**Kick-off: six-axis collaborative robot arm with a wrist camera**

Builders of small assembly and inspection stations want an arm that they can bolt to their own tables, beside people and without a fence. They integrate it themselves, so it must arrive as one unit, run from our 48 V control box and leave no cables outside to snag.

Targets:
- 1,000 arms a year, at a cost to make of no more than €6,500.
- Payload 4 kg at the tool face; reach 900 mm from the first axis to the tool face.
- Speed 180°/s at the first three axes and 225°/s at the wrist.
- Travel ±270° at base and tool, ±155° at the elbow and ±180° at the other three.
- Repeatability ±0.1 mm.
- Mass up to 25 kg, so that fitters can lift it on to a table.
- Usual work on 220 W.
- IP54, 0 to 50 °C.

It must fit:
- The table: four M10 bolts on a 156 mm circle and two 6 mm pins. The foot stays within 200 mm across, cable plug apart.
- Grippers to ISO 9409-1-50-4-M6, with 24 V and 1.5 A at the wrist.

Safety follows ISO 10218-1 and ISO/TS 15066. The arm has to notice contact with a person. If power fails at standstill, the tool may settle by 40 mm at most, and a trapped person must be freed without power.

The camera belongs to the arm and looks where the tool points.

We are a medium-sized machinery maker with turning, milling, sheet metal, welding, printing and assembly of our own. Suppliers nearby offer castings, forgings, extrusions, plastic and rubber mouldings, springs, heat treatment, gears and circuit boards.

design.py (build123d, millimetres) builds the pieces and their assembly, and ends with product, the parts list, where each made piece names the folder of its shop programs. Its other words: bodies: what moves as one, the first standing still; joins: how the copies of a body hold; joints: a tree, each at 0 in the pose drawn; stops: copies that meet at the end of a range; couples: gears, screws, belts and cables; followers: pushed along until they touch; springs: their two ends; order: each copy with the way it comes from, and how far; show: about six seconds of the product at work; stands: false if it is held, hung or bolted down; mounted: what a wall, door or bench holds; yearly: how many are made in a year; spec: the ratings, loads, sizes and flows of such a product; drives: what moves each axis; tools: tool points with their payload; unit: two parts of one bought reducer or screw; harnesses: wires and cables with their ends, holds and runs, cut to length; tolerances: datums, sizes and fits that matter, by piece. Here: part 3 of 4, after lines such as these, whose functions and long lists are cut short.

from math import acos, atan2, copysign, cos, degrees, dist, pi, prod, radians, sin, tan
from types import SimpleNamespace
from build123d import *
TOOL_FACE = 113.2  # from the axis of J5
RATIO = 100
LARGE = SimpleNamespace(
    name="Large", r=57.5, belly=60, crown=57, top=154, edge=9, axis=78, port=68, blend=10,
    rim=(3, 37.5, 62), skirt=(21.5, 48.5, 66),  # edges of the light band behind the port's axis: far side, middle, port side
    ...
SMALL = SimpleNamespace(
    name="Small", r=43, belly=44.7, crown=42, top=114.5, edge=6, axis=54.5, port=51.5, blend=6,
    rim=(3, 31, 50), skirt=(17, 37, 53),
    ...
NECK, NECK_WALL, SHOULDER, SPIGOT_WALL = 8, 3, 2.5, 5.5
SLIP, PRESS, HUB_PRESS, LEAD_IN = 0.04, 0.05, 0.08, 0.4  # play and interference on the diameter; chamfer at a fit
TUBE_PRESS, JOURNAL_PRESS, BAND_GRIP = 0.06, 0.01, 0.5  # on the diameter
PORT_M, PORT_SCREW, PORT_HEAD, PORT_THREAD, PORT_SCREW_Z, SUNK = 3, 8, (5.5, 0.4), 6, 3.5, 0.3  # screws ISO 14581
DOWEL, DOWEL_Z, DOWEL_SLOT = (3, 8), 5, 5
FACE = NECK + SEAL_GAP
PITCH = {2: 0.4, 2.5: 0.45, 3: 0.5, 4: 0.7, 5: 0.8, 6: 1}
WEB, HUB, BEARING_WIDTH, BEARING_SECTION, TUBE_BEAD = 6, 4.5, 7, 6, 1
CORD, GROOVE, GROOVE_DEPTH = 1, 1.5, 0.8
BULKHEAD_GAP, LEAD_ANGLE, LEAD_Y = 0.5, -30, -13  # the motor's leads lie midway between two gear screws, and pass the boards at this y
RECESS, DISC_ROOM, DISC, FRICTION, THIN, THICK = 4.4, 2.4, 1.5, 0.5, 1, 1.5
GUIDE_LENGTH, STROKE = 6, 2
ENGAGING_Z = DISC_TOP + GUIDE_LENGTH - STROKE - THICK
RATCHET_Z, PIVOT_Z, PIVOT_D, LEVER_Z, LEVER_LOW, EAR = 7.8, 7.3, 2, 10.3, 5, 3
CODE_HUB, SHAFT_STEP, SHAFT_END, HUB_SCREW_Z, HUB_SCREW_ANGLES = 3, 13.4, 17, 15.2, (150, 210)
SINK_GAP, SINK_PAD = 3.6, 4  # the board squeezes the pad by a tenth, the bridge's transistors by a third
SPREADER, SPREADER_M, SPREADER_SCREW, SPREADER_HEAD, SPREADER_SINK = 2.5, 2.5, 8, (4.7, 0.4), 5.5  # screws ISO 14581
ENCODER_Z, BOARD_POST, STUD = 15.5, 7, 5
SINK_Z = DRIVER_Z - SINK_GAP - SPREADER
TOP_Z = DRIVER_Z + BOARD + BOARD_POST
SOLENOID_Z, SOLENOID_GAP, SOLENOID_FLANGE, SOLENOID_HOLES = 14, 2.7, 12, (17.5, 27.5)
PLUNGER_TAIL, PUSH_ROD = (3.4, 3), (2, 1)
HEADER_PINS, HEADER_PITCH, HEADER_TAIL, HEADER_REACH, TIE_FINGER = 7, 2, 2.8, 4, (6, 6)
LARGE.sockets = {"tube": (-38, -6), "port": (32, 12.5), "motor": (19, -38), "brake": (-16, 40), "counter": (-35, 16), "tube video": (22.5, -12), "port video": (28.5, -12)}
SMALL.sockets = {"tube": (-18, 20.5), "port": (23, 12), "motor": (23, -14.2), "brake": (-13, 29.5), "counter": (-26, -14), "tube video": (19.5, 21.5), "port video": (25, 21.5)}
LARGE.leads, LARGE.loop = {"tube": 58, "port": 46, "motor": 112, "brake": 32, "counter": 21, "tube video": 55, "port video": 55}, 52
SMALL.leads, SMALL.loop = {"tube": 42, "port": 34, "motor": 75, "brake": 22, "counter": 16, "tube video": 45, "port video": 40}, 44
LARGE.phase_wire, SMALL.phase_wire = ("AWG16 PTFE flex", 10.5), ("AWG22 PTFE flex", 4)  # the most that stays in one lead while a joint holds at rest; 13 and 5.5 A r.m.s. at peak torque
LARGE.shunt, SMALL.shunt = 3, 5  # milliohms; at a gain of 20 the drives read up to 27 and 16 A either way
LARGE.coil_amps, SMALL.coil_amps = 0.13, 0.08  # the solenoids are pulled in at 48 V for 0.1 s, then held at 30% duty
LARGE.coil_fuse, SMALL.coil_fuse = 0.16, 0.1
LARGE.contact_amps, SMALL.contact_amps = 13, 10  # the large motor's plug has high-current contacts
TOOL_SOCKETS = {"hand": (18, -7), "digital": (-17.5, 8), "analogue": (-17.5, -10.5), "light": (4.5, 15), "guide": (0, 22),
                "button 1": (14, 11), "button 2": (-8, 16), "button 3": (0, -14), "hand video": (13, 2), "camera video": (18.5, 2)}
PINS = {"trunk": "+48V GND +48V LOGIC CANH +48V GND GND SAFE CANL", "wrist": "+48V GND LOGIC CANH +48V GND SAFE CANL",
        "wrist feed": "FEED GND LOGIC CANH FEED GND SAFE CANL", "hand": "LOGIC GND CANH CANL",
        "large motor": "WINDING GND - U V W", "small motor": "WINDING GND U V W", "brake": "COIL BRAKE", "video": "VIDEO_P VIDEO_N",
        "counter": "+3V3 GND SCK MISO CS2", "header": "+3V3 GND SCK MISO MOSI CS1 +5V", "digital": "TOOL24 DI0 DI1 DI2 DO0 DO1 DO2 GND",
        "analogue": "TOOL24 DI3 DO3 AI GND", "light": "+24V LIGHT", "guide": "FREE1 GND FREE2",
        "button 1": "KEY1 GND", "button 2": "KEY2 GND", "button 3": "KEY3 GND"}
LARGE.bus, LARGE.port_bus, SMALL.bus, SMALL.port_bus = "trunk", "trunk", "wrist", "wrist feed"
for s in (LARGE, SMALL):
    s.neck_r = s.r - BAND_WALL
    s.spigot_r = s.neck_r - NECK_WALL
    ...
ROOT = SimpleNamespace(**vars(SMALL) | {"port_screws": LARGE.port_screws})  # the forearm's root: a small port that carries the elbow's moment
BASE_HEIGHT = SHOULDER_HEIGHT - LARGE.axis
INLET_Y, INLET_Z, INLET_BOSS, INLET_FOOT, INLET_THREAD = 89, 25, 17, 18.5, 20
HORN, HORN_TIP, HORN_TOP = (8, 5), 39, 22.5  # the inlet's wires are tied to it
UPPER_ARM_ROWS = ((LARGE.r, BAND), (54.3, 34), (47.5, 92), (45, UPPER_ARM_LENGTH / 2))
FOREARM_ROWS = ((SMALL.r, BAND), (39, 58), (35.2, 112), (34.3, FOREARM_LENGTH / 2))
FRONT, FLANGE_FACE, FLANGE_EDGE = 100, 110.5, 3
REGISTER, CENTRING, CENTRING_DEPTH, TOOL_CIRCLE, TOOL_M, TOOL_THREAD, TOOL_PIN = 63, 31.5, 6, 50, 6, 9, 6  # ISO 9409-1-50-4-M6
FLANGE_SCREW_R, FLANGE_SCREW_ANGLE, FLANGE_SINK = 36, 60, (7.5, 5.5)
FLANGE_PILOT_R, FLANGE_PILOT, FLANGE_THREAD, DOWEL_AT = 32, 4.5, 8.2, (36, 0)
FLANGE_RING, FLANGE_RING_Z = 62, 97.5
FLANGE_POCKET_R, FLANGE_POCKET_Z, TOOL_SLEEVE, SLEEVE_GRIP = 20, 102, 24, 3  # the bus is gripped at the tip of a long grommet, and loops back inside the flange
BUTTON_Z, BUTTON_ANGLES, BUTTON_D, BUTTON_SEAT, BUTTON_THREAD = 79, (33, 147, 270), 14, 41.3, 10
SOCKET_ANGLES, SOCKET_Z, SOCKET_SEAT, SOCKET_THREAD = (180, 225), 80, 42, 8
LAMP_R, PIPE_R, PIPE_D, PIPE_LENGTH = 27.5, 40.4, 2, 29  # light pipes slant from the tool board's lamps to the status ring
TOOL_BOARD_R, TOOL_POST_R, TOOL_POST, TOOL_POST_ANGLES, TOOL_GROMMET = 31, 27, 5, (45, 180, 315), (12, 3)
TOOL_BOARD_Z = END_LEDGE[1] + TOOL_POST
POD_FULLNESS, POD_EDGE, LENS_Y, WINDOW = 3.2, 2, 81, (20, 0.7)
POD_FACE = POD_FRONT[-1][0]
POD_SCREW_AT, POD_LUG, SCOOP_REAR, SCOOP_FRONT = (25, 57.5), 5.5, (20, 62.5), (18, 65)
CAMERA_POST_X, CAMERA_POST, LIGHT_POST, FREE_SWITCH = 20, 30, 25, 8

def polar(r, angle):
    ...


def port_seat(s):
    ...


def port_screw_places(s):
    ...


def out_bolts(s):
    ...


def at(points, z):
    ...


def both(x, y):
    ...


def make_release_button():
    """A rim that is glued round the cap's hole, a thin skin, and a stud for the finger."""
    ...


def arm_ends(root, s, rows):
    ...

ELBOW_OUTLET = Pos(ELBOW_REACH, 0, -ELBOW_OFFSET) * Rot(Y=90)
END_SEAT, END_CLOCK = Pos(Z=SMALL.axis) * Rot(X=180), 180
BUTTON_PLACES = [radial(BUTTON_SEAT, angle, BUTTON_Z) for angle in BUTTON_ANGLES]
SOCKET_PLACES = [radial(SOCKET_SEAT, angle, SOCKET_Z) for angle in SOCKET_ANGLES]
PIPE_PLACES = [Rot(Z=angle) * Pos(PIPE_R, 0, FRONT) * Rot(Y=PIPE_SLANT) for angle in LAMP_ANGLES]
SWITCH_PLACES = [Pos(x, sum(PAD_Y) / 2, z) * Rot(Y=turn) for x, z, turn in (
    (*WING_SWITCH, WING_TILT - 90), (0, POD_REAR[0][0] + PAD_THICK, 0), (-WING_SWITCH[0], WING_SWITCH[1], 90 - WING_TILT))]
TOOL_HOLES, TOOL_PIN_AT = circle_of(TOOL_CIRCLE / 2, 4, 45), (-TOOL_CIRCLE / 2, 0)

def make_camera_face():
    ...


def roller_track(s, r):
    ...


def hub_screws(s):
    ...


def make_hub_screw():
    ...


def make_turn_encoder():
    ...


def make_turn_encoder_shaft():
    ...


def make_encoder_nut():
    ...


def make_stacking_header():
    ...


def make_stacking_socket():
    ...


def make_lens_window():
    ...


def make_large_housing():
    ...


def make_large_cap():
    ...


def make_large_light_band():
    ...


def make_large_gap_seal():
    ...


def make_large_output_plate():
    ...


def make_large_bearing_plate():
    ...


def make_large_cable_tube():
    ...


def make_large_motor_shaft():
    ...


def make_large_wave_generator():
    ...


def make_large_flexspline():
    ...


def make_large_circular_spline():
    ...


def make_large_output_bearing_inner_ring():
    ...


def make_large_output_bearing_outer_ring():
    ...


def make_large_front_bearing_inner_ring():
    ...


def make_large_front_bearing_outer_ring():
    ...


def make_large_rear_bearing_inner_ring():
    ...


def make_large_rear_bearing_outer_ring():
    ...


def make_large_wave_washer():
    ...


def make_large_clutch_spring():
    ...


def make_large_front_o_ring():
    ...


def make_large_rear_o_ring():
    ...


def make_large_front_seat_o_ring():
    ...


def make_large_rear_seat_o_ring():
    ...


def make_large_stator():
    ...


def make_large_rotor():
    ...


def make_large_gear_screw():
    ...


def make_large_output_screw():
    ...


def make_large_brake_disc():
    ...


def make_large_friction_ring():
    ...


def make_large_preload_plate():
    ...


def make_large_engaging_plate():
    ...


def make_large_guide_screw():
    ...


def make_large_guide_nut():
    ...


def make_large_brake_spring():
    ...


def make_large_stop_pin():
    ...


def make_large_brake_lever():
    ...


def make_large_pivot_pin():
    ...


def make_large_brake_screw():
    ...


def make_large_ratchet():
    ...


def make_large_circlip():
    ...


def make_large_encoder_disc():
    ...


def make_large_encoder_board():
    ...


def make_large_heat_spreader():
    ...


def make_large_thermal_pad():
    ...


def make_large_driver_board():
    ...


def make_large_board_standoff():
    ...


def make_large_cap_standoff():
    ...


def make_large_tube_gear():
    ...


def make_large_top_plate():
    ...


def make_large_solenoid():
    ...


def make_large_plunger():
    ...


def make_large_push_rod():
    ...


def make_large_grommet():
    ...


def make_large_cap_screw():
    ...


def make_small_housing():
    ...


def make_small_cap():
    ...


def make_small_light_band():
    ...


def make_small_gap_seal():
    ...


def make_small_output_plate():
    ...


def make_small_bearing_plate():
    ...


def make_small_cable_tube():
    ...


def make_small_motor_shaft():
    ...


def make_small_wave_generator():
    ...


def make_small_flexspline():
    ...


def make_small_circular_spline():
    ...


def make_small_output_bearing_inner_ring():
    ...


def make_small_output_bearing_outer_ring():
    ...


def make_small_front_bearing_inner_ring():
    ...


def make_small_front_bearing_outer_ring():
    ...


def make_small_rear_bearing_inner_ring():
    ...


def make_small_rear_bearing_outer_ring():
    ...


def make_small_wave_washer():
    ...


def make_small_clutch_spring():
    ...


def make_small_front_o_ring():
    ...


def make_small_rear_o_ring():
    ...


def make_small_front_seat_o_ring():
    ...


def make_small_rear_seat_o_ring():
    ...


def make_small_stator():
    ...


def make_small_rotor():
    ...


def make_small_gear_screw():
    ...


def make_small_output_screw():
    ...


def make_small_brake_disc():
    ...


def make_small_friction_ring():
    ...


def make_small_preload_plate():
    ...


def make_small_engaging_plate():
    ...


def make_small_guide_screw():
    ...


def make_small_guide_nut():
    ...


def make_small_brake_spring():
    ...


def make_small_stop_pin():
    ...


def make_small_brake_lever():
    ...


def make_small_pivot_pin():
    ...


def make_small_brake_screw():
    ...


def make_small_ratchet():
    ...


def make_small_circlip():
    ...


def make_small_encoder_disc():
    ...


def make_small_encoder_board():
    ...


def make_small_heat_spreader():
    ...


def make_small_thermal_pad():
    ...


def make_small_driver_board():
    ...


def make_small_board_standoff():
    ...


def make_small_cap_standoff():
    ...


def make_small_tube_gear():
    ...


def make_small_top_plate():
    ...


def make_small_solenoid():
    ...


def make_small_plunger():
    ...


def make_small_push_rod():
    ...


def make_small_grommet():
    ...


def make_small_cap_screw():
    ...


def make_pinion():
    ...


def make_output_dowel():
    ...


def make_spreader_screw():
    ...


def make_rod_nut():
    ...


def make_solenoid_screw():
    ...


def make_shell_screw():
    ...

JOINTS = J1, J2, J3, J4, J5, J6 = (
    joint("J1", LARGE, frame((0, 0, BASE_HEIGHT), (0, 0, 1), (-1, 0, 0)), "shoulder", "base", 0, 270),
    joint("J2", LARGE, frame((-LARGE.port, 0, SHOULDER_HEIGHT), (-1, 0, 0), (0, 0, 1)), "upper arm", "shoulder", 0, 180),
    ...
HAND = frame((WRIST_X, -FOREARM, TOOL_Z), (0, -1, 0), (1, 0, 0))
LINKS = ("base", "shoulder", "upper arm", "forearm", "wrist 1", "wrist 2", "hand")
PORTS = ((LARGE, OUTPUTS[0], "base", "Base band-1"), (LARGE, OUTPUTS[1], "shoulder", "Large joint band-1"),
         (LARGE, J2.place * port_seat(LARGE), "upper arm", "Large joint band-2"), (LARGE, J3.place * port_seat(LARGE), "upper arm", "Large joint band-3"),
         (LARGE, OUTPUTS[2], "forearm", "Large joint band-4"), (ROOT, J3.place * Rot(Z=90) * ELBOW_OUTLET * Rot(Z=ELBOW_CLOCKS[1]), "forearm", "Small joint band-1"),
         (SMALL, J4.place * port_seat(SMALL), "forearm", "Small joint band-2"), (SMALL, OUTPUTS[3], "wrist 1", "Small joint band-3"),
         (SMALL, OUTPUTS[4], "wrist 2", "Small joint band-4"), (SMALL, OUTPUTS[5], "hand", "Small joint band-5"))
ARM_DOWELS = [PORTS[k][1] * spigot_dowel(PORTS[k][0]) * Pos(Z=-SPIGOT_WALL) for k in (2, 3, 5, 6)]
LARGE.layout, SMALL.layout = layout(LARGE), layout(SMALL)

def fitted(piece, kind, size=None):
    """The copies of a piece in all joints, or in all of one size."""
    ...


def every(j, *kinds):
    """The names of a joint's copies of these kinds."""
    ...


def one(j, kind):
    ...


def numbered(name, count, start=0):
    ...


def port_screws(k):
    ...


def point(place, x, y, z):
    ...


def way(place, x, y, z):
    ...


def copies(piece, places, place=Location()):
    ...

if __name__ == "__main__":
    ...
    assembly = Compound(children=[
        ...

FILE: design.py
        *copies(make_shell_screw(), at(both(*POD_SCREW_AT), FRONT + POD_LUG), HAND),  # Shell screw
        HAND * make_camera_face(),  # Camera face-1
        HAND * Pos(0, LENS_Y, POD_FACE) * make_lens_window(),  # Lens window-1
        *fitted(make_large_housing(), "housing", LARGE),  # Large housing
        *fitted(make_large_cap(), "cap", LARGE),  # Large cap
        *fitted(make_large_light_band(), "light band", LARGE),  # Large light band
        *fitted(make_large_gap_seal(), "gap seal", LARGE),  # Large gap seal
        *fitted(make_large_output_plate(), "output plate", LARGE),  # Large output plate
        *fitted(make_large_bearing_plate(), "bearing plate", LARGE),  # Large bearing plate
        *fitted(make_large_cable_tube(), "cable tube", LARGE),  # Large cable tube
        *fitted(make_large_motor_shaft(), "motor shaft", LARGE),  # Large motor shaft
        *fitted(make_large_wave_generator(), "wave generator", LARGE),  # Large wave generator
        *fitted(make_large_flexspline(), "flexspline", LARGE),  # Large flexspline
        *fitted(make_large_circular_spline(), "circular spline", LARGE),  # Large circular spline
        *fitted(make_large_output_bearing_inner_ring(), "output bearing inner ring", LARGE),  # Large output bearing inner ring
        *fitted(make_large_output_bearing_outer_ring(), "output bearing outer ring", LARGE),  # Large output bearing outer ring
        *fitted(make_large_front_bearing_inner_ring(), "front bearing inner ring", LARGE),  # Large front bearing inner ring
        *fitted(make_large_front_bearing_outer_ring(), "front bearing outer ring", LARGE),  # Large front bearing outer ring
        *fitted(make_large_rear_bearing_inner_ring(), "rear bearing inner ring", LARGE),  # Large rear bearing inner ring
        *fitted(make_large_rear_bearing_outer_ring(), "rear bearing outer ring", LARGE),  # Large rear bearing outer ring
        *fitted(make_large_wave_washer(), "wave washer", LARGE),  # Large wave washer
        *fitted(make_large_clutch_spring(), "clutch spring", LARGE),  # Large clutch spring
        *fitted(make_large_front_o_ring(), "front O-ring", LARGE),  # Large front O-ring
        *fitted(make_large_rear_o_ring(), "rear O-ring", LARGE),  # Large rear O-ring
        *fitted(make_large_front_seat_o_ring(), "front seat O-ring", LARGE),  # Large front seat O-ring
        *fitted(make_large_rear_seat_o_ring(), "rear seat O-ring", LARGE),  # Large rear seat O-ring
        *fitted(make_large_stator(), "stator", LARGE),  # Large stator
        *fitted(make_large_rotor(), "rotor", LARGE),  # Large rotor
        *fitted(make_large_gear_screw(), "gear screw", LARGE),  # Large gear screw
        *fitted(make_large_output_screw(), "output screw", LARGE),  # Large output screw
        *fitted(make_large_brake_disc(), "brake disc", LARGE),  # Large brake disc
        *fitted(make_large_friction_ring(), "friction ring", LARGE),  # Large friction ring
        *fitted(make_large_preload_plate(), "preload plate", LARGE),  # Large preload plate
        *fitted(make_large_engaging_plate(), "engaging plate", LARGE),  # Large engaging plate
        *fitted(make_large_guide_screw(), "guide screw", LARGE),  # Large guide screw
        *fitted(make_large_guide_nut(), "guide nut", LARGE),  # Large guide nut
        *fitted(make_large_brake_spring(), "brake spring", LARGE),  # Large brake spring
        *fitted(make_large_stop_pin(), "stop pin", LARGE),  # Large stop pin
        *fitted(make_large_brake_lever(), "brake lever", LARGE),  # Large brake lever
        *fitted(make_large_pivot_pin(), "pivot pin", LARGE),  # Large pivot pin
        *fitted(make_large_brake_screw(), "brake screw", LARGE),  # Large brake screw
        *fitted(make_large_ratchet(), "ratchet", LARGE),  # Large ratchet
        *fitted(make_large_circlip(), "circlip", LARGE),  # Large circlip
        *fitted(make_large_encoder_disc(), "encoder disc", LARGE),  # Large encoder disc
        *fitted(make_large_encoder_board(), "encoder board", LARGE),  # Large encoder board
        *fitted(make_large_heat_spreader(), "heat spreader", LARGE),  # Large heat spreader
        *fitted(make_large_thermal_pad(), "thermal pad", LARGE),  # Large thermal pad
        *fitted(make_large_driver_board(), "driver board", LARGE),  # Large driver board
        *fitted(make_large_board_standoff(), "board standoff", LARGE),  # Large board standoff
        *fitted(make_large_cap_standoff(), "cap standoff", LARGE),  # Large cap standoff
        *fitted(make_large_tube_gear(), "tube gear", LARGE),  # Large tube gear
        *fitted(make_large_top_plate(), "top plate", LARGE),  # Large top plate
        *fitted(make_large_solenoid(), "solenoid", LARGE),  # Large solenoid
        *fitted(make_large_plunger(), "plunger", LARGE),  # Large plunger
        *fitted(make_large_push_rod(), "push rod", LARGE),  # Large push rod
        *fitted(make_large_grommet(), "grommet", LARGE),  # Large grommet
        *fitted(make_large_cap_screw(), "cap screw", LARGE),  # Large cap screw
        *fitted(make_small_housing(), "housing", SMALL),  # Small housing
        *fitted(make_small_cap(), "cap", SMALL),  # Small cap
        *fitted(make_small_light_band(), "light band", SMALL),  # Small light band
        *fitted(make_small_gap_seal(), "gap seal", SMALL),  # Small gap seal
        *fitted(make_small_output_plate(), "output plate", SMALL),  # Small output plate
        *fitted(make_small_bearing_plate(), "bearing plate", SMALL),  # Small bearing plate
        *fitted(make_small_cable_tube(), "cable tube", SMALL),  # Small cable tube
        *fitted(make_small_motor_shaft(), "motor shaft", SMALL),  # Small motor shaft
        *fitted(make_small_wave_generator(), "wave generator", SMALL),  # Small wave generator
        *fitted(make_small_flexspline(), "flexspline", SMALL),  # Small flexspline
        *fitted(make_small_circular_spline(), "circular spline", SMALL),  # Small circular spline
        *fitted(make_small_output_bearing_inner_ring(), "output bearing inner ring", SMALL),  # Small output bearing inner ring
        *fitted(make_small_output_bearing_outer_ring(), "output bearing outer ring", SMALL),  # Small output bearing outer ring
        *fitted(make_small_front_bearing_inner_ring(), "front bearing inner ring", SMALL),  # Small front bearing inner ring
        *fitted(make_small_front_bearing_outer_ring(), "front bearing outer ring", SMALL),  # Small front bearing outer ring
        *fitted(make_small_rear_bearing_inner_ring(), "rear bearing inner ring", SMALL),  # Small rear bearing inner ring
        *fitted(make_small_rear_bearing_outer_ring(), "rear bearing outer ring", SMALL),  # Small rear bearing outer ring
        *fitted(make_small_wave_washer(), "wave washer", SMALL),  # Small wave washer
        *fitted(make_small_clutch_spring(), "clutch spring", SMALL),  # Small clutch spring
        *fitted(make_small_front_o_ring(), "front O-ring", SMALL),  # Small front O-ring
        *fitted(make_small_rear_o_ring(), "rear O-ring", SMALL),  # Small rear O-ring
        *fitted(make_small_front_seat_o_ring(), "front seat O-ring", SMALL),  # Small front seat O-ring
        *fitted(make_small_rear_seat_o_ring(), "rear seat O-ring", SMALL),  # Small rear seat O-ring
        *fitted(make_small_stator(), "stator", SMALL),  # Small stator
        *fitted(make_small_rotor(), "rotor", SMALL),  # Small rotor
        *fitted(make_small_gear_screw(), "gear screw", SMALL),  # Small gear screw
        *fitted(make_small_output_screw(), "output screw", SMALL),  # Small output screw
        *fitted(make_small_brake_disc(), "brake disc", SMALL),  # Small brake disc
        *fitted(make_small_friction_ring(), "friction ring", SMALL),  # Small friction ring
        *fitted(make_small_preload_plate(), "preload plate", SMALL),  # Small preload plate
        *fitted(make_small_engaging_plate(), "engaging plate", SMALL),  # Small engaging plate
        *fitted(make_small_guide_screw(), "guide screw", SMALL),  # Small guide screw
        *fitted(make_small_guide_nut(), "guide nut", SMALL),  # Small guide nut
        *fitted(make_small_brake_spring(), "brake spring", SMALL),  # Small brake spring
        *fitted(make_small_stop_pin(), "stop pin", SMALL),  # Small stop pin
        *fitted(make_small_brake_lever(), "brake lever", SMALL),  # Small brake lever
        *fitted(make_small_pivot_pin(), "pivot pin", SMALL),  # Small pivot pin
        *fitted(make_small_brake_screw(), "brake screw", SMALL),  # Small brake screw
        *fitted(make_small_ratchet(), "ratchet", SMALL),  # Small ratchet
        *fitted(make_small_circlip(), "circlip", SMALL),  # Small circlip
        *fitted(make_small_encoder_disc(), "encoder disc", SMALL),  # Small encoder disc
        *fitted(make_small_encoder_board(), "encoder board", SMALL),  # Small encoder board
        *fitted(make_small_heat_spreader(), "heat spreader", SMALL),  # Small heat spreader
        *fitted(make_small_thermal_pad(), "thermal pad", SMALL),  # Small thermal pad
        *fitted(make_small_driver_board(), "driver board", SMALL),  # Small driver board
        *fitted(make_small_board_standoff(), "board standoff", SMALL),  # Small board standoff
        *fitted(make_small_cap_standoff(), "cap standoff", SMALL),  # Small cap standoff
        *fitted(make_small_tube_gear(), "tube gear", SMALL),  # Small tube gear
        *fitted(make_small_top_plate(), "top plate", SMALL),  # Small top plate
        *fitted(make_small_solenoid(), "solenoid", SMALL),  # Small solenoid
        *fitted(make_small_plunger(), "plunger", SMALL),  # Small plunger
        *fitted(make_small_push_rod(), "push rod", SMALL),  # Small push rod
        *fitted(make_small_grommet(), "grommet", SMALL),  # Small grommet
        *fitted(make_small_cap_screw(), "cap screw", SMALL),  # Small cap screw
        *fitted(make_spreader_screw(), "Spreader screw"),  # Spreader screw
        *fitted(make_rod_nut(), "Rod nut"),  # Rod nut
        *fitted(make_hub_screw(), "Hub screw"),  # Hub screw
        *fitted(make_output_dowel(), "Output dowel"),  # Output dowel
        *fitted(make_solenoid_screw(), "Solenoid screw"),  # Solenoid screw
        *fitted(make_stacking_header(), "Stacking header"),  # Stacking header
        *fitted(make_stacking_socket(), "Stacking socket"),  # Stacking socket
        *fitted(make_pinion(), "Pinion"),  # Pinion
        *fitted(make_turn_encoder(), "Turn encoder"),  # Turn encoder
        *fitted(make_turn_encoder_shaft(), "Turn encoder shaft"),  # Turn encoder shaft
        *fitted(make_encoder_nut(), "Encoder nut"),  # Encoder nut
        *fitted(make_release_button(), "Release button"),  # Release button
    ])


# ---- The parts list
def made(name, material, finish, **more):
    return {name: {"folder": name.lower().replace(" ", "_"), "material": material, "finish": finish, **more}}


def bought(name, what, material, finish, grams, **more):
    return {name: {"bought": what, "material": material, "finish": finish, "grams": grams, **more}}


def thread(male, d, start, end, pitch=None):
    return {"male": male, "d": d, "pitch": pitch or PITCH[d], "from": list(start), "to": list(end)}


def axial(male, d, start, end, pitch=None):
    return thread(male, d, (0, 0, start), (0, 0, end), pitch)


def bought_standoff(name, d, length, lock="thread lock"):
    return bought(name, f"male-female hexagon standoff M{d} x {length} + {STUD}, brass, {lock}", "brass", "brass", round(0.06 * d * length, 1),
                  threads=[axial(True, d, 0, -STUD), axial(False, d, length, length - min(length - 1, 6))])


def bought_wave_washer(name, sizes):
    outside, bore, sheet, _, force = sizes
    return bought(name, f"wave spring washer {outside} x {bore} x {sheet}, {force} N", "spring steel", "bright steel",
                  round(0.0062 * (outside ** 2 - bore ** 2) * sheet, 1), flexible=True)


def bought_sunk_screw(name, d, length, head, grams):
    return bought(name, f"countersunk screw ISO 14581 M{d} x {length}, 10.9, thread lock", "alloy steel", "zinc steel", grams,
                  threads=[axial(True, d, (d - head[0]) / 2, head[1] - length)])


def locked(screw, **more):
    return {"bought": f"{screw}, thread lock", **more}


DARK, LIGHT, CAST = "#4f4f4d", "#bdbcb6", "aluminium A356"  # the castings are heat treated to T6 before they are machined

def joint_pieces(s):
    n, large = s.name, s is LARGE
    series = "high-torque series SHG (average torque to 140 N m, repeated peak 204 N m), " if large else ""
    gear = f"strain wave reducer, hollow hat unit {s.gear_size}, {RATIO} to 1, {s.rated} N m, {series}with crossed roller output bearing"
    motor = f"frameless torque motor {s.stator} x {s.stack}, bore {s.rotor_bore}, 48 V, {2.1 if large else 0.55} N m, {6.3 if large else 1.6} N m peak, wound for {3500 if large else 4300} rpm idle, with thermistor"
    coil = "push solenoid 24 V, {3} W, frame {2} x {0} x {1}, stroke {4}, base tapped M2, plunger tapped through".format(*s.solenoid, s.coil_watts, STROKE)
    out_threads = [thread(False, s.gear_m, (x, y, s.spline_z), (x, y, s.out_screw + 1.5)) for x, y in out_bolts(s)]
    pieces = {
        **made(f"{n} housing", CAST, f"{DARK} paint"),
        **made(f"{n} cap", "PC-ABS", f"{DARK} plastic"),
        **made(f"{n} light band", "rubber EPDM", f"{LIGHT} rubber"),  # 40 Shore A
        **made(f"{n} joint band", "rubber NBR", f"{DARK} rubber"),
        **made(f"{n} gap seal", "rubber NBR", f"{DARK} rubber"),  # 60 Shore A
        **made(f"{n} output plate", "aluminium 7075-T6", "aluminium"),
        **made(f"{n} bearing plate", "aluminium 6061-T6", "aluminium"),
        **made(f"{n} cable tube", "free-cutting steel 11SMnPb30", "blackened steel"),
        **made(f"{n} motor shaft", "steel C45", "blackened steel"),
        **made(f"{n} brake disc", "wear steel 450 HB", "blackened steel"),
        **made(f"{n} friction ring", "cork", "cork"),  # rubber-bonded cork lining
        **made(f"{n} preload plate", "steel DC01", "zinc steel"),
        **made(f"{n} engaging plate", "wear steel 450 HB", "blackened steel"),
        **made(f"{n} brake spring", "stainless steel 304", "stainless steel"),
        **made(f"{n} stop pin", "case-hardening steel 16MnCr5", "bright steel", set=True),
        **made(f"{n} brake lever", "steel DC01", "zinc steel"),
        **made(f"{n} ratchet", "alloy steel 42CrMo4", "blackened steel"),
        **made(f"{n} top plate", "steel DC01", "zinc steel"),
        **made(f"{n} heat spreader", "aluminium 5052-H32", "aluminium"),  # laid on its boss with thermal paste
        **made(f"{n} tube gear", "acetal (POM)", "white plastic"),
        **made(f"{n} encoder board", "FR4", "green plastic"),
        **made(f"{n} driver board", "FR4", "green plastic"),
        **bought(f"{n} wave generator", gear, "alloy steel", "bright steel", 290 if large else 125),
        **bought(f"{n} flexspline", gear, "alloy steel", "grey steel", 110 if large else 50),
        **bought(f"{n} circular spline", gear, "alloy steel", "grey steel", 155 if large else 60),
        **bought(f"{n} output bearing inner ring", gear, "bearing steel", "bright steel", 365 if large else 155, threads=out_threads),
        **bought(f"{n} output bearing outer ring", gear, "bearing steel", "bright steel", 530 if large else 235),
        **bought(f"{n} stator", motor, "electrical steel", "copper", 700 if large else 235),
        **bought(f"{n} rotor", motor, "steel", "bright steel", 162 if large else 48),
        **bought_wave_washer(f"{n} wave washer", s.bearing_spring),
        **bought_wave_washer(f"{n} clutch spring", s.clutch_spring),
        **bought(f"{n} circlip", f"shaft circlip DIN 471 {s.shaft} x {s.circlip[1]}", "spring steel", "blackened steel", 3.3 if large else 1.9, flexible=True),
        **bought(f"{n} encoder disc", f"reflective absolute encoder disc {2 * s.code_r:g} on a hub, bore {2 * s.code_seat_r:g} H6", "aluminium", "aluminium", 6 if large else 4,
                 threads=[thread(False, 2, point(place, 0, 0, 0), point(place, 0, 0, -CODE_HUB)) for place in hub_screws(s)]),
        **bought(f"{n} thermal pad", "soft silicone thermal pad {} x {} x {}, 6 W/mK, adhesive on one side".format(*s.pad, SINK_PAD), "silicone", "grey rubber", 4.9 if large else 4.3),
        **bought(f"{n} guide screw", f"low-head shoulder screw {s.guide_d} x {GUIDE_LENGTH}, M{s.guide_m}, 12.9, thread lock", "alloy steel", "blackened steel", 2.6 if large else 1,
                 threads=[axial(True, s.guide_m, 0, -s.guide_thread)]),
        **bought(f"{n} solenoid", coil, "steel", "zinc steel", 24.5 if large else 11,
                 threads=[thread(False, 2, (0, -s.solenoid_axis, z - SOLENOID_Z), (0, 2 - s.solenoid_axis, z - SOLENOID_Z)) for z in SOLENOID_HOLES]),
        **bought(f"{n} plunger", coil, "steel", "bright steel", 3 if large else 1.1, threads=[axial(False, PUSH_ROD[0], s.tail_end, s.tail_end - 6)]),
        **bought(f"{n} push rod", f"slotted adjusting screw M{PUSH_ROD[0]} x {s.rod_length:g}, headless, ball end, A2", "stainless steel", "stainless steel", 1 if large else 0.7,
                 threads=[axial(True, PUSH_ROD[0], s.rod_length, s.solenoid[2] - 4)]),
        **bought(f"{n} grommet", "split cable grip grommet {0} x {1}, groove 1.5".format(*s.grommet), "rubber", "black rubber", 0.3),
        **bought_standoff(f"{n} board standoff", s.m, BOARD_POST, "nylon patch"),  # each post is screwed up dry: a liquid lock would crack the cap that sits on it
        **bought_standoff(f"{n} cap standoff", s.m, s.cap_post, "nylon patch"),
        f"{n} front O-ring": {"bought": f"ORING {s.rings[0]}x{CORD}", "material": "rubber NBR"},
        f"{n} rear O-ring": {"bought": f"ORING {s.rings[1]}x{CORD}", "material": "rubber NBR"},
        f"{n} gear screw": locked(f"ISO4762 M{s.gear_m}x{s.gear_screw}"),
        f"{n} output screw": locked(f"ISO4762 M{s.gear_m}x{s.out_screw}"),
        f"{n} brake screw": locked(f"ISO4762 M{s.m}x6"),
        f"{n} guide nut": {"bought": f"{s.guide_nut[0]} M{s.guide_m}"},
        f"{n} cap screw": {"bought": f"ISO4762 M{s.m}x6"},
        f"{n} pivot pin": {"bought": f"ISO2338 {PIVOT_D}x{s.pivot_length}"}}
    for side in ("front", "rear"):
        pieces[f"{n} {side} seat O-ring"] = {"bought": f"ORING {2 * s.race_r:g}x{CORD}", "material": "rubber NBR"}
        for which, grams in (("inner", 10 if large else 7), ("outer", 20 if large else 15)):
            pieces |= bought(f"{n} {side} bearing {which} ring", f"sealed ball bearing {s.bearing}-2RS C3, {s.journal} x {2 * s.race_r:g} x {BEARING_WIDTH}",
                             "bearing steel", "bright steel", grams)
    return pieces


TURN_ENCODER = "multi-turn absolute encoder 13 mm, 14 bit, SPI, 3.3 V"
PIECES = {
    **made("Base", CAST, "#d9d8d2 paint", threads=[thread(False, INLET_THREAD, (0, INLET_Y, INLET_Z), (0, INLET_Y - 20, INLET_Z), 1.5)]),
    **made("Base cover", "aluminium 5052-H32", "aluminium"),
    **made("Base gasket", "foam", "black rubber"),  # both gaskets are closed-cell EPDM
    **made("Camera gasket", "foam", "black rubber"),
    "Base band": {"folder": "large_joint_band", "material": "rubber NBR", "finish": f"{LIGHT} rubber"},
    **made("Upper arm", CAST, f"{DARK} paint"),
    **made("Elbow", CAST, f"{LIGHT} paint"),
    **made("Forearm", CAST, f"{DARK} paint"),
    **made("End housing", CAST, f"{LIGHT} paint"),
    **made("Tool flange", "aluminium 6061-T6", f"{LIGHT} anodised"),
    **made("Camera shell", "PC-ABS", f"{LIGHT} plastic"),
    **made("Camera face", "PC", f"{LIGHT} plastic"),  # opal, so that the light board shines through
    **made("Status ring", "PC", f"{LIGHT} plastic"),  # opal
    **made("Guiding pad", "rubber NBR", f"{LIGHT} rubber"),
    **made("Tool board", "FR4", "green plastic"),
    **made("Light board", "FR4", "white plastic"),
    **made("Pinion", "acetal (POM)", "white plastic"),
    **made("Release button", "rubber NBR", f"{LIGHT} rubber"),  # 60 Shore A
    **joint_pieces(LARGE),
    **joint_pieces(SMALL),
    **bought_sunk_screw("Port screw", PORT_M, PORT_SCREW, PORT_HEAD, 0.45),
    **bought_sunk_screw("Spreader screw", SPREADER_M, SPREADER_SCREW, SPREADER_HEAD, 0.3),
    **bought("Turn encoder", TURN_ENCODER, "aluminium", "black paint", 3, threads=[axial(True, 6, 0, -3.4, 0.5)]),
    **bought("Turn encoder shaft", TURN_ENCODER, "stainless steel", "stainless steel", 0.6),
    **bought("Encoder nut", "panel nut M6 x 0.5", "brass", "brass", 0.4, threads=[axial(False, 6, 0, -1.6, 0.5)]),
    **bought("Stacking header", f"board stacking pin header, {HEADER_PINS} pins, pitch 2", "PBT-GF30", "black plastic", 0.2),
    **bought("Stacking socket", f"board stacking socket, {HEADER_PINS} pins, pitch 2, 4.3 high", "PBT-GF30", "black plastic", 0.2),
    **bought("Inlet connector", "hybrid circular connector M23, 6 pins, data pair and earth, panel, with leads, 48 V, 28 A", "brass", "nickel", 60, threads=[axial(True, INLET_THREAD, 0, -10, 1.5)]),
    **bought("Digital socket", "circular connector M8 A, 8 pins, panel, 30 V, 1.5 A", "brass", "nickel", 5, threads=[axial(True, SOCKET_THREAD, 0, -7, 1)]),
    **bought("Analogue socket", "circular connector M8 B, 5 pins, panel, 30 V, 3 A", "brass", "nickel", 5, threads=[axial(True, SOCKET_THREAD, 0, -7, 1)]),
    **bought("Button", "sealed panel push button M10, flat, 24 V, 0.1 A", "aluminium", f"{LIGHT} paint", 3, threads=[axial(True, BUTTON_THREAD, 0, -8, 1)]),
    **bought("Guiding switch", "tactile push switch 8 mm, two poles, panel, 24 V, 50 mA", "PBT-GF30", "black plastic", 1),
    **bought("Light pipe", f"press-fit light pipe {PIPE_D} x {PIPE_LENGTH}", "PC", "clear", 0.1),
    **bought("Camera", "board camera, 5 megapixels, colour, autofocus lens, single-pair Ethernet 100BASE-T1, power over the pair 12 V, 1 W", "FR4", "black plastic", 25),
    **bought("Lens window", "coated glass window 20 x 0.7", "glass", "black plastic", 0.6),
    **bought("Tool grommet", "split sleeved cable grip grommet {0} x {1}, {2} long, groove 1.5".format(*TOOL_GROMMET, TOOL_SLEEVE), "rubber", "black rubber", 1.5),
    **bought_standoff("Tool standoff", 2.5, TOOL_POST),
    **bought_standoff("Camera standoff", 2.5, CAMERA_POST),
    **bought_standoff("Light standoff", 2.5, LIGHT_POST),
    "Flange O-ring": {"bought": f"ORING {FLANGE_RING}x{CORD}", "material": "rubber NBR"},
    **{f"{where} dowel": {"bought": "ISO2338 {}x{}".format(*DOWEL)} for where in ("Output", "Arm", "Flange")},
    "Rod nut": {"bought": f"ISO4032 M{PUSH_ROD[0]}"},
    "Hub screw": locked(f"ISO4026 M2x{CODE_HUB}"),
    "Solenoid screw": locked("ISO4762 M2x3"),
    "Cover screw": {"bought": "ISO7380 M3x6"},
    "Board screw": locked("ISO4762 M2.5x5"),
    "Flange screw": locked("ISO4762 M4x12", finish="stainless steel"),
    "Shell screw": {"bought": "ISO4762 M3x10", "finish": "stainless steel"}}

SWITCHES, PIPES = numbered("Guiding switch", len(SWITCH_PLACES)), numbered("Light pipe", len(PIPE_PLACES))
BODIES = {link: [] for link in LINKS}
BODIES["base"] += ["Base-1", "Base cover-1", "Base gasket-1", "Inlet connector-1", *numbered("Cover screw", 4)]
BODIES["upper arm"] += ["Upper arm-1", *numbered("Arm dowel", 2)]
BODIES["forearm"] += ["Elbow-1", "Forearm-1", *numbered("Arm dowel", 2, 2)]
BODIES["hand"] += ["End housing-1", "Tool flange-1", "Flange dowel-1", "Camera shell-1", "Camera face-1", "Lens window-1", "Camera-1", "Light board-1",
                   "Tool board-1", "Tool grommet-1", "Guiding pad-1", "Status ring-1", "Digital socket-1", "Analogue socket-1", "Flange O-ring-1", "Camera gasket-1",
                   *numbered("Button", 3), *SWITCHES, *PIPES, *numbered("Tool standoff", 3), *numbered("Camera standoff", 2),
                   *numbered("Light standoff", 2), *numbered("Board screw", 5), *numbered("Flange screw", 4), *numbered("Shell screw", 2)]
for k, (_, _, link, band) in enumerate(PORTS):
    BODIES[link] += [band, *port_screws(k)]
for j in JOINTS:
    for kind, (carrier, _) in j.size.layout.items():
        BODIES.setdefault({"case": j.case, "output": j.output}.get(carrier, f"{j.name} {carrier}"), []).extend(every(j, kind))


def axes(j):
    """The axis itself, its rotor, its counting pinion and the three moving members of its brake."""
    s, along, (on, moves) = j.size, way(j.place, 0, 0, 1), sorted((j.case, j.output), key=LINKS.index)

    def inner(body, kind, x, y, z, axis=along, **more):
        return {"name": f"{j.name} {body}", "type": kind, "on": j.case, "moves": f"{j.name} {body}", "at": point(j.place, x, y, z), "axis": axis, **more}

    return [{"name": j.name, "type": "hinge", "on": on, "moves": moves, "at": point(j.place, 0, 0, roller_track(s, 0)[1][1]), "axis": along,
             "range": [-j.travel - j.angle, j.travel - j.angle]},
            inner("rotor", "hinge", 0, 0, s.rear_bearing),
            inner("pinion", "hinge", s.sensor_x, 0, s.ledge + TOP_Z),
            inner("plunger", "slide", 0, s.rod_y, s.ledge + SOLENOID_Z + 10, range=[0, STROKE], holds_by="load"),  # its coil holds it
            inner("lever", "hinge", s.pivot_x, 0, s.ledge + PIVOT_Z, way(j.place, 0, -1, 0), range=[0, 6]),
            inner("brake", "slide", 0, 0, s.ledge + ENGAGING_Z, range=[0, STROKE])]


def joint_joins(j):
    pairs = (("stator", "housing", "glue"), ("rotor", "motor shaft", "glue"), ("thermal pad", "heat spreader", "glue"), ("Release button", "cap", "glue"), ("motor shaft", "wave generator", "press"),
             ("front bearing inner ring", "wave generator", "press"), ("rear bearing inner ring", "wave generator", "press"),
             ("cable tube", "output plate", "press"), ("Output dowel", "output plate", "press"),
             ("pivot pin", "preload plate", "press"), ("Pinion", "Turn encoder shaft", "press"),
             ("tube gear", "cable tube", "snap"),  # over the bead on to a tight, keyed seat
             ("stop pin", "engaging plate", "stake"), ("Stacking socket", "encoder board", "solder"), ("Stacking header", "driver board", "solder"))
    return [[copy, one(j, host), how] for kind, host, how in pairs for copy in every(j, kind)]


def held(datums, *features):
    """A drawing's datums and its close features: a size's grade, or how far a face may lie from its place."""
    return {"general": "ISO 2768-mK", "datums": datums, "features": [{"at": spot, "size" if isinstance(band, str) else "place": band} for spot, band in features]}


def on(r, z, place=Location()):
    return point(place, 0, -r, z)


def neck_datums(s, place):
    return [on(s.spigot_r - 1, 0, place), on(s.spigot_r, 1, place)]


def neck_fit(s, place):
    return neck_datums(s, place)[1], "H7"


def fits(s):
    """The seats that centre ports, gear, bearings, rotor and code disc are held to grade 7; the faces that set the joint's gap, the reader's and the thermal pad's, to 0.05."""
    shoulder, gear, rim = on(s.gear_r - 1, s.seat), on(s.gear_r, s.spline_z), on(s.gear_r - SLIP / 2, s.gear_end + 1)
    pilot, socket, seat = on(s.spline_r + SLIP / 2, WEB + 1), on(s.journal / 2 - 0.5, s.stack_z), on(s.tube_r + 0.25 + TUBE_PRESS / 2, 1 - HUB)
    post = [*polar(s.post_r - s.m, s.post_angles[0]), s.ledge + ENCODER_Z]
    boss = [*s.sink_at, s.ledge + SINK_Z]
    return {f"{s.name} housing": held([shoulder, gear], (gear, "H7"), (on(s.stator / 2, s.stack_z), "H7"), neck_fit(s, port_seat(s)),
                                      (on(s.r - 1, FACE), 0.05), (post, 0.05), (boss, 0.05)),  # the rim is milled in one set-up with the posts, and follows them within 0.1
            f"{s.name} bearing plate": held([shoulder, rim], (rim, "h7"), (on(s.race_r, s.rear_bearing + 3), "H7"), (on(s.gear_r - 1, s.gear_end), 0.05)),
            f"{s.name} output plate": held([on(s.race_r + 2, WEB), pilot], (pilot, "H7"), (on(s.race_r, WEB - 3), "H7"), (on(s.tube_r + 0.25, 1 - HUB), "JS7"),
                                           (on(s.spigot_r - SLIP / 2, 1), "h7"), (on(s.spigot_r - 1, NECK), 0.05), (on(s.race_r - 0.8, WEB - BEARING_WIDTH), 0.05)),
            f"{s.name} motor shaft": held([on(s.journal / 2 + 0.5, s.rear_bearing + BEARING_WIDTH), socket], (socket, "JS7"), (on((s.rotor_bore - SLIP) / 2, s.stack_z + 5), "h7"),
                                          (on(s.code_seat_r, s.ledge + HUB_SCREW_Z), "h7"), (on(s.code_seat_r + 0.3, s.ledge + SHAFT_STEP), 0.05)),
            f"{s.name} cable tube": held([on(s.tube_r + 1, -HUB), seat], (seat, "js7"))}


def arm_fits(s, rows):
    spigots = [on(s.spigot_r - SLIP / 2, 1, place) for _, place in arm_ends(s, s, rows)]
    return held([on(s.spigot_r - 2, 0), spigots[0]], *[(spigot, "h7") for spigot in spigots])


FLANGE_BORE, FLANGE_SPIGOT = on(FLANGE_PILOT_R, FRONT - 1), on(FLANGE_PILOT_R - SLIP / 2, FRONT - 1)
TOLERANCES = {
    **fits(LARGE), **fits(SMALL), "Upper arm": arm_fits(LARGE, UPPER_ARM_ROWS), "Forearm": arm_fits(SMALL, FOREARM_ROWS),
    "Base": held(neck_datums(LARGE, Pos(Z=BASE_HEIGHT)), neck_fit(LARGE, Pos(Z=BASE_HEIGHT))),
    "Elbow": held(neck_datums(LARGE, Location()), neck_fit(LARGE, Location()), neck_fit(ROOT, ELBOW_OUTLET)),
    "End housing": held([on(FLANGE_SCREW_R, FRONT), FLANGE_BORE], (FLANGE_BORE, "H7"), neck_fit(SMALL, END_SEAT)),
    "Tool flange": held([on(FLANGE_SCREW_R, FRONT), FLANGE_SPIGOT], (FLANGE_SPIGOT, "h7"), (on(FLANGE_PILOT_R - GROOVE_DEPTH, FLANGE_RING_Z), "h8"),
                        (on(CENTRING / 2, TOOL_FACE - 3), "H7"), (on(REGISTER / 2, TOOL_FACE - 1.5), "h8"), ([*TOOL_PIN_AT, TOOL_FACE - 3], "H7"))}


# ---- Order of assembly
def put(copies, place=None, travel=0, direction=(0, 0, 1)):
    """A step that brings copies in from that side of a frame; a negative travel means from the other side."""
    copies = [copies] if isinstance(copies, str) else copies
    if place is None:
        return {"put": copies}
    return {"put": copies, "from": way(place, *(copysign(1, travel) * v for v in direction)), "travel": abs(travel)}


def joint_steps(j):
    def step(travel, *kinds, direction=(0, 0, 1)):
        return put(every(j, *kinds), j.place if travel else None, travel, direction)

    def group(name, travel, *steps):
        return [{"group": f"{j.name} {name}", "steps": list(steps)}, put(f"@{j.name} {name}", j.place, travel)]

    return step, group


def build_joint(j):
    """One joint on the bench: gear and rotor from the output side, then brake and boards from the rear."""
    s, standoffs, (step, group) = j.size, every(j, "board standoff"), joint_steps(j)
    front_ring, rear_ring = ({"put": every(j, f"{side} seat O-ring"), "in_place": "opened"} for side in ("front", "rear"))
    return {"group": j.name, "steps": [
        step(0, "housing"), step(-s.ledge, "stator"),
        *group("gear", -s.top, step(0, "wave generator", "flexspline", "circular spline", "output bearing inner ring", "output bearing outer ring"),
               step(-50, "front bearing inner ring", "front bearing outer ring"),
               step(50, "rear bearing inner ring", "rear bearing outer ring"), step(50, "wave washer"), step(50, "rear O-ring"),
               *group("rear seat", 50, step(0, "bearing plate"), rear_ring), step(50, "motor shaft"), step(60, "rotor")),
        step(-50, "gear screw"), step(80, "clutch spring"),
        *group("brake unit", 80, step(0, "brake disc"), step(10, "friction ring"), step(10, "preload plate"), step(20, "brake spring"),
               *group("catch", 20, step(0, "engaging plate"), step(20, "stop pin")),
               step(20, "guide screw"), step(-10, "guide nut"), step(20, "brake lever"), step(70, "pivot pin", direction=(0, 1, 0))),
        step(80, "brake screw"), step(80, "ratchet"), step(80, "circlip"), step(80, "encoder disc"),
        *[put(copy, j.place * place, 10) for copy, place in zip(every(j, "Hub screw"), hub_screws(s))],
        *group("output", -s.top, step(0, "output plate"), step(-s.top, "cable tube"), step(10, "Output dowel", direction=(*polar(1, s.clock), 0)),
               front_ring, step(s.top, "front O-ring"), step(s.top, "gap seal")),
        step(-30, "output screw"),
        *group("encoder", 80, step(0, "encoder board"), step(10, "Stacking socket")), put(standoffs[:len(s.post_angles)], j.place, 80),
        step(80, "heat spreader"), step(80, "Spreader screw"), step(80, "thermal pad"),
        *group("driver", 80, step(0, "driver board"), step(-10, "Stacking header")), put(standoffs[len(s.post_angles):], j.place, 80),
        step(80, "tube gear")]}


def fit_top(j):
    """The top plate goes on once the bus plugs have passed the tube: the cables slip in through its slot, and the split grommet closes round them."""
    step, group = joint_steps(j)
    return [*group("top", 80, step(0, "top plate"), step(20, "Turn encoder", "Turn encoder shaft"), step(-30, "Encoder nut"), step(-30, "Pinion"),
                   step(20, "solenoid", "plunger", direction=(0, 1, 0)), step(-10, "Solenoid screw", direction=(0, 1, 0))),
            step(10, "grommet"), step(j.size.rod_length + 10, "push rod"), step(10, "Rod nut"), step(60, "cap standoff")]


def screw_port(k):
    s, place = PORTS[k][:2]
    return [put(copy, place * spot, 15) for copy, spot in zip(port_screws(k), port_screw_places(s))]


def pinned(name, first):
    """An arm with the dowels of its two spigots."""
    return {"group": name, "steps": [put(f"{name}-1"), *[put(f"Arm dowel-{k + 1}", ARM_DOWELS[k], 10) for k in (first, first + 1)]]}


def close_joint(j):
    step, group = joint_steps(j)
    return [step(70, "light band"), *group("cover", 70, step(0, "cap"), step(10, "Release button")), step(70, "cap screw")]


ORDER = [
    put("Base-1"), put("Inlet connector-1", Location(), 30, (0, 1, 0)),
    build_joint(J1), put("@J1", J1.place, 30), *screw_port(0),
    build_joint(J2), put("@J2", J2.place, 30), *screw_port(1), *fit_top(J1),
    pinned("Upper arm", 0), put("@Upper arm", PORTS[2][1], 30), *screw_port(2),
    build_joint(J3), put("@J3", PORTS[3][1], -30), *screw_port(3), *fit_top(J2),
    put("Elbow-1", J3.place, -30), *screw_port(4),
    pinned("Forearm", 2), put("@Forearm", PORTS[5][1], 30), *screw_port(5),
    build_joint(J4), put("@J4", PORTS[6][1], -30), *screw_port(6), *fit_top(J3),
    build_joint(J5), put("@J5", J4.place, -30), *screw_port(7), *fit_top(J4),
    build_joint(J6), put("@J6", J5.place, -30), *screw_port(8), *fit_top(J5),
    put("End housing-1", HAND, 30), *screw_port(9),
    put(numbered("Tool standoff", 3), HAND, 50), put("Tool board-1", HAND, 50), put("Tool grommet-1", HAND, 50), put(numbered("Board screw", 3), HAND, 50),
    *fit_top(J6),
    *[put(copy, HAND * spot, 20) for copy, spot in zip([*numbered("Button", 3), "Digital socket-1", "Analogue socket-1", *SWITCHES],
                                                       BUTTON_PLACES + SOCKET_PLACES + SWITCH_PLACES)],
    put("Guiding pad-1", HAND, -50),
    put(numbered("Camera standoff", 2), HAND, 20), put("Camera-1", HAND, 20), put(numbered("Light standoff", 2), HAND, 40), put("Light board-1", HAND, 20),
    put(numbered("Board screw", 2, 3), HAND, 20),
    *[put(copy, HAND * spot, 35) for copy, spot in zip(PIPES, PIPE_PLACES)], put("Flange dowel-1", HAND, 20),
    {"group": "flange", "steps": [put("Tool flange-1"), put("Status ring-1", HAND, -15), {"put": ["Flange O-ring-1"], "in_place": "opened"}]},
    put("@flange", HAND, 80), put(numbered("Flange screw", 4), HAND, 30),
    {"group": "shell", "steps": [put("Camera shell-1"), put("Camera gasket-1", HAND, -10)]},
    put("@shell", HAND, 80), put(numbered("Shell screw", 2), HAND, 80), put("Camera face-1", HAND, 10), put("Lens window-1", HAND, 10),
    *[step for j in JOINTS for step in close_joint(j)],
    *[{"put": [band], "in_place": "opened"} for *_, band in PORTS],  # each waits on the next piece until its port is screwed
    put("Base gasket-1", Location(), -20), put("Base cover-1", Location(), -20), put(numbered("Cover screw", 4), Location(), -20)]

# ---- Wiring
# Three 48 V rails come from the control box through the inlet, and are looped from driver board to driver board:
# +48V, fused at 15 A (30 A for 2 s), feeds the bridges; a 10 A fuse on each small board guards the wrist. The box's braking resistor lies on the arm's side of its contactor.
# SAFE, fused at 2 A, feeds the gate drivers and the brake coils through a second contactor: without it there is no torque and no brake lifts.
# LOGIC, fused at 2 A, stays on for controllers, encoders and tool, so that a gripper keeps its part.
# The stop button has the drives brake to rest, and opens both contactors after 0.5 s at the latest. The inlet's earth pin is bonded to its shell, and so to the base.
# +12 V, 10 mA from SAFE; +5 V, 0.2 A and +3.3 V, 0.1 A from LOGIC: made on each driver board, for its gate drivers, encoders and controller.
# +24 V, 1.5 A, +5 V, 0.3 A and +3.3 V, 0.1 A: made on the tool board, for sockets and light, status lamps, and controller.
# In each joint: motor and its thermistor at J3, brake solenoid on the switch at J4, turn encoder at J5, rotor encoder through the stacking header.
# In the hand: sockets at J2 and J3, light at J4, the two channels of the guiding switches at J5, buttons at J6 to J8.
# The light's 24 V has the only PicoBlade socket, which takes neither the camera's plugs nor the buttons'.
# The camera's pictures and its 12 V, 0.1 A share one 100 ohm twisted pair, as single-pair Ethernet; two sockets side by side on each board couple its sections.
# Through the hollow shafts the fine-stranded PTFE wires lie loose in a greased braid, which is taped up to size in the grommets; they are laid straight at the middle of each joint's travel.
# The stretch along the axis is wrung by 1770 degrees a metre in J1 and 2030 in J6, which only single wires bear: so neither pair has a jacket.
COLOURS = ("red", "black", "yellow", "green", "white", "blue", "grey", "brown")
BUS_WIRES = {"+48V": "AWG20 PTFE flex red", "GND": "AWG20 PTFE flex black", "LOGIC": "AWG24 PTFE flex orange", "SAFE": "AWG24 PTFE flex yellow"}
PAIR = {"CANH": "white", "CANL": "blue"}
VIDEO = {"VIDEO_P": "green", "VIDEO_N": "grey"}
HARNESSES = []


def socket(board, sockets, name, **more):
    return {"board": board, "ref": f"J{list(sockets).index(name) + 1}", "keyed": "by label and length", **more}


def lead(copy, place, spot, out, by="lead", **more):
    return {"on": copy, "by": by, "at": point(place, *spot), "out": way(place, *out), **more}


def upright(place, x, y, z):
    return {"at": point(place, x, y, z), "along": way(place, 0, 0, 1)}


def points(place, *spots):
    return [point(place, *spot) for spot in spots]


def pins_of(kind, net):
    return [k for k, name in enumerate(PINS[kind].split(), 1) if name == net]


def pin_to_pin(kind, size, amps, first="a", second="b"):
    return [[net, f"{first}.{k + 1}", f"{second}.{k + 1}", f"{size} {COLOURS[k]}", amps] for k, net in enumerate(PINS[kind].split()) if net != "-"]


def video_pair(first, second, before=0):
    return [[net, f"{first}.{before + k}", f"{second}.{k}", f"AWG28 PTFE flex twisted pair {colour}", 0.1] for k, (net, colour) in enumerate(VIDEO.items(), 1)]


def harness(name, after, first, second, run, wires, **more):
    HARNESSES.append({"name": name, "after": after, "ends": {"a": first, "b": second}, "runs": [{"via": ["a", *run, "b"], **more}], "wires": wires})


def joint_leads(j):
    s, h, last, motor = j.size, j.size.ledge, every(j, "cap standoff")[-1], f"{j.size.name.lower()} motor"
    plugs = {name: socket(one(j, "driver board"), s.sockets, name) for name in s.sockets}
    slot, channel, (x, y) = polar(s.slot_r - 1, LEAD_ANGLE), s.board_flat + 6, s.sockets["motor"]
    harness(f"{j.name} motor", last, lead(one(j, "stator"), j.place * Rot(Z=LEAD_ANGLE), (s.stator / 2 - 2, 0, s.lead_z), (1, 0, 0), pitch=0),
            {**plugs["motor"], "fitted_in_place": True, "amps": s.contact_amps},
            [s.leads["motor"], *points(j.place, (*slot, h + 2), (channel, LEAD_Y, h + TOP_Z), ((channel + x) / 2, (LEAD_Y + y) / 2, h + s.loop))],
            pin_to_pin(motor, "AWG22 PTFE flex", 0.01)[:2] + pin_to_pin(motor, *s.phase_wire)[2:], cover="braid")
    harness(f"{j.name} brake", last, lead(one(j, "solenoid"), j.place, (1.5 - s.solenoid[0] / 2, s.rod_y, h + SOLENOID_Z + s.solenoid[2]), (0, 0, 1), pitch=0), plugs["brake"],
            [s.leads["brake"]], pin_to_pin("brake", "AWG26 PTFE", s.coil_amps))
    out = (Vector(s.sockets["counter"]) - Vector(s.sensor_x, 0)).normalized()
    harness(f"{j.name} turn encoder", last, lead(one(j, "Turn encoder"), j.place, Vector(s.sensor_x, 0, h + TOP_Z + 6) + out * 6.5, out, pitch=0), plugs["counter"],
            [s.leads["counter"]], pin_to_pin("counter", "AWG30 PTFE", 0.03))


def bus_end(j, way_out):
    """The bus in a joint: its two plugs, their runs to the hold, and its way on from there, through the hollow shaft or the port."""
    s, plate, tube = j.size, j.size.ledge + TOP_Z + THICK / 2, way_out == "tube"
    board, names, tie = one(j, "driver board"), (way_out, f"{way_out} video"), 0 if tube else s.board_flat + s.grommet[1] / 2
    hold = {"by": one(j, "grommet"), **upright(j.place, 0, 0, plate)} if tube else {"tie": one(j, "top plate"), **upright(j.place, tie, 0, plate - 3.5)}
    last = every(j, "cap standoff")[-1]
    return SimpleNamespace(
        pins=s.bus if tube else s.port_bus, plugs=[socket(board, s.sockets, name, after=last) for name in names],
        tails=[[s.leads[name], point(j.place, (s.sockets[name][0] + tie) / 2, s.sockets[name][1] / 2, s.ledge + s.loop)] for name in names],
        hold={**hold, "after": last},
        onward=points(j.place, (0, 0, s.seat), (0, 0, 0)) if tube else points(j.place, (tie + 2, 0, s.ledge + 16), (s.stator / 2 + 9, 0, s.axis + 5)))

def bus(name, after, near, length, between, far, amps, pair="AWG26 PTFE flex twisted pair"):
    """One section, made and tested on the bench; its plugs pass the hollow shafts."""
    ends, runs, wires = {}, [{"via": ["near", length, *near.onward, *between, *far.onward[::-1], "far"], "cover": "braid"}], []
    for key, hold, end in (("a", "near", near), ("b", "far", far)):
        for label, plug, (free, *spots) in zip((key, f"{key} video"), end.plugs, end.tails):
            ends[label] = plug
            runs.append([label, free, *spots, hold])
    for net, size in BUS_WIRES.items():
        fused = net == "+48V" and pins_of(far.pins, "FEED")
        pins = list(zip(pins_of(near.pins, net), fused or pins_of(far.pins, net)))
        wires += [[f"{net}>FEED" if fused else net, f"a.{a}", f"b.{b}", size, {"LOGIC": 1.1, "SAFE": 0.7}.get(net, round(amps / len(pins), 1))] for a, b in pins]
    wires += [[net, f"a.{pins_of(near.pins, net)[0]}", f"b.{pins_of(far.pins, net)[0]}", f"{pair} {colour}", 0.05] for net, colour in PAIR.items()]
    wires += video_pair("a video", "b video") if "a video" in ends else video_pair("a", "b video", len(PINS[near.pins].split()))
    HARNESSES.append({"name": name, "after": after, "ends": ends, "holds": {"near": near.hold, "far": far.hold}, "runs": runs, "wires": wires})


for j in JOINTS:
    joint_leads(j)
INLET = SimpleNamespace(pins="trunk", plugs=[lead("Inlet connector-1", Location(), (0, INLET_Y - 10, INLET_Z), (0, -1, 0), pitch=0)],
                        tails=[[35]], hold={"tie": "Base-1", "at": [0, HORN_TIP + 6, INLET_Z], "along": [0, 1, 0]}, onward=[[0, 10, INLET_Z - 6], [0, -10, INLET_Z + 8]])
TOOL_PLUGS = {name: socket("Tool board-1", TOOL_SOCKETS, name) for name in TOOL_SOCKETS}
HAND_END = SimpleNamespace(pins="hand", plugs=[TOOL_PLUGS["hand"], TOOL_PLUGS["hand video"]],
                           tails=[[35, point(HAND, 8, -3, FLANGE_POCKET_Z - 2.5)], [38, point(HAND, 6, 2, FLANGE_POCKET_Z - 3)]],
                           hold={"by": "Tool grommet-1", **upright(HAND, 0, 0, TOOL_BOARD_Z + TOOL_SLEEVE - SLEEVE_GRIP / 2)}, onward=[])
bus("Base to J1", "@J1", INLET, 220, [], bus_end(J1, "tube"), 15)
bus("J1 to J2", "@J2", bus_end(J1, "port"), 177, [], bus_end(J2, "tube"), 15)
bus("J2 to J3", "@J3", bus_end(J2, "port"), 408, [], bus_end(J3, "port"), 15)
bus("J3 to J4", "@J4", bus_end(J3, "tube"), 575, [point(PORTS[5][1], 0, 0, -20)], bus_end(J4, "port"), 8.4)
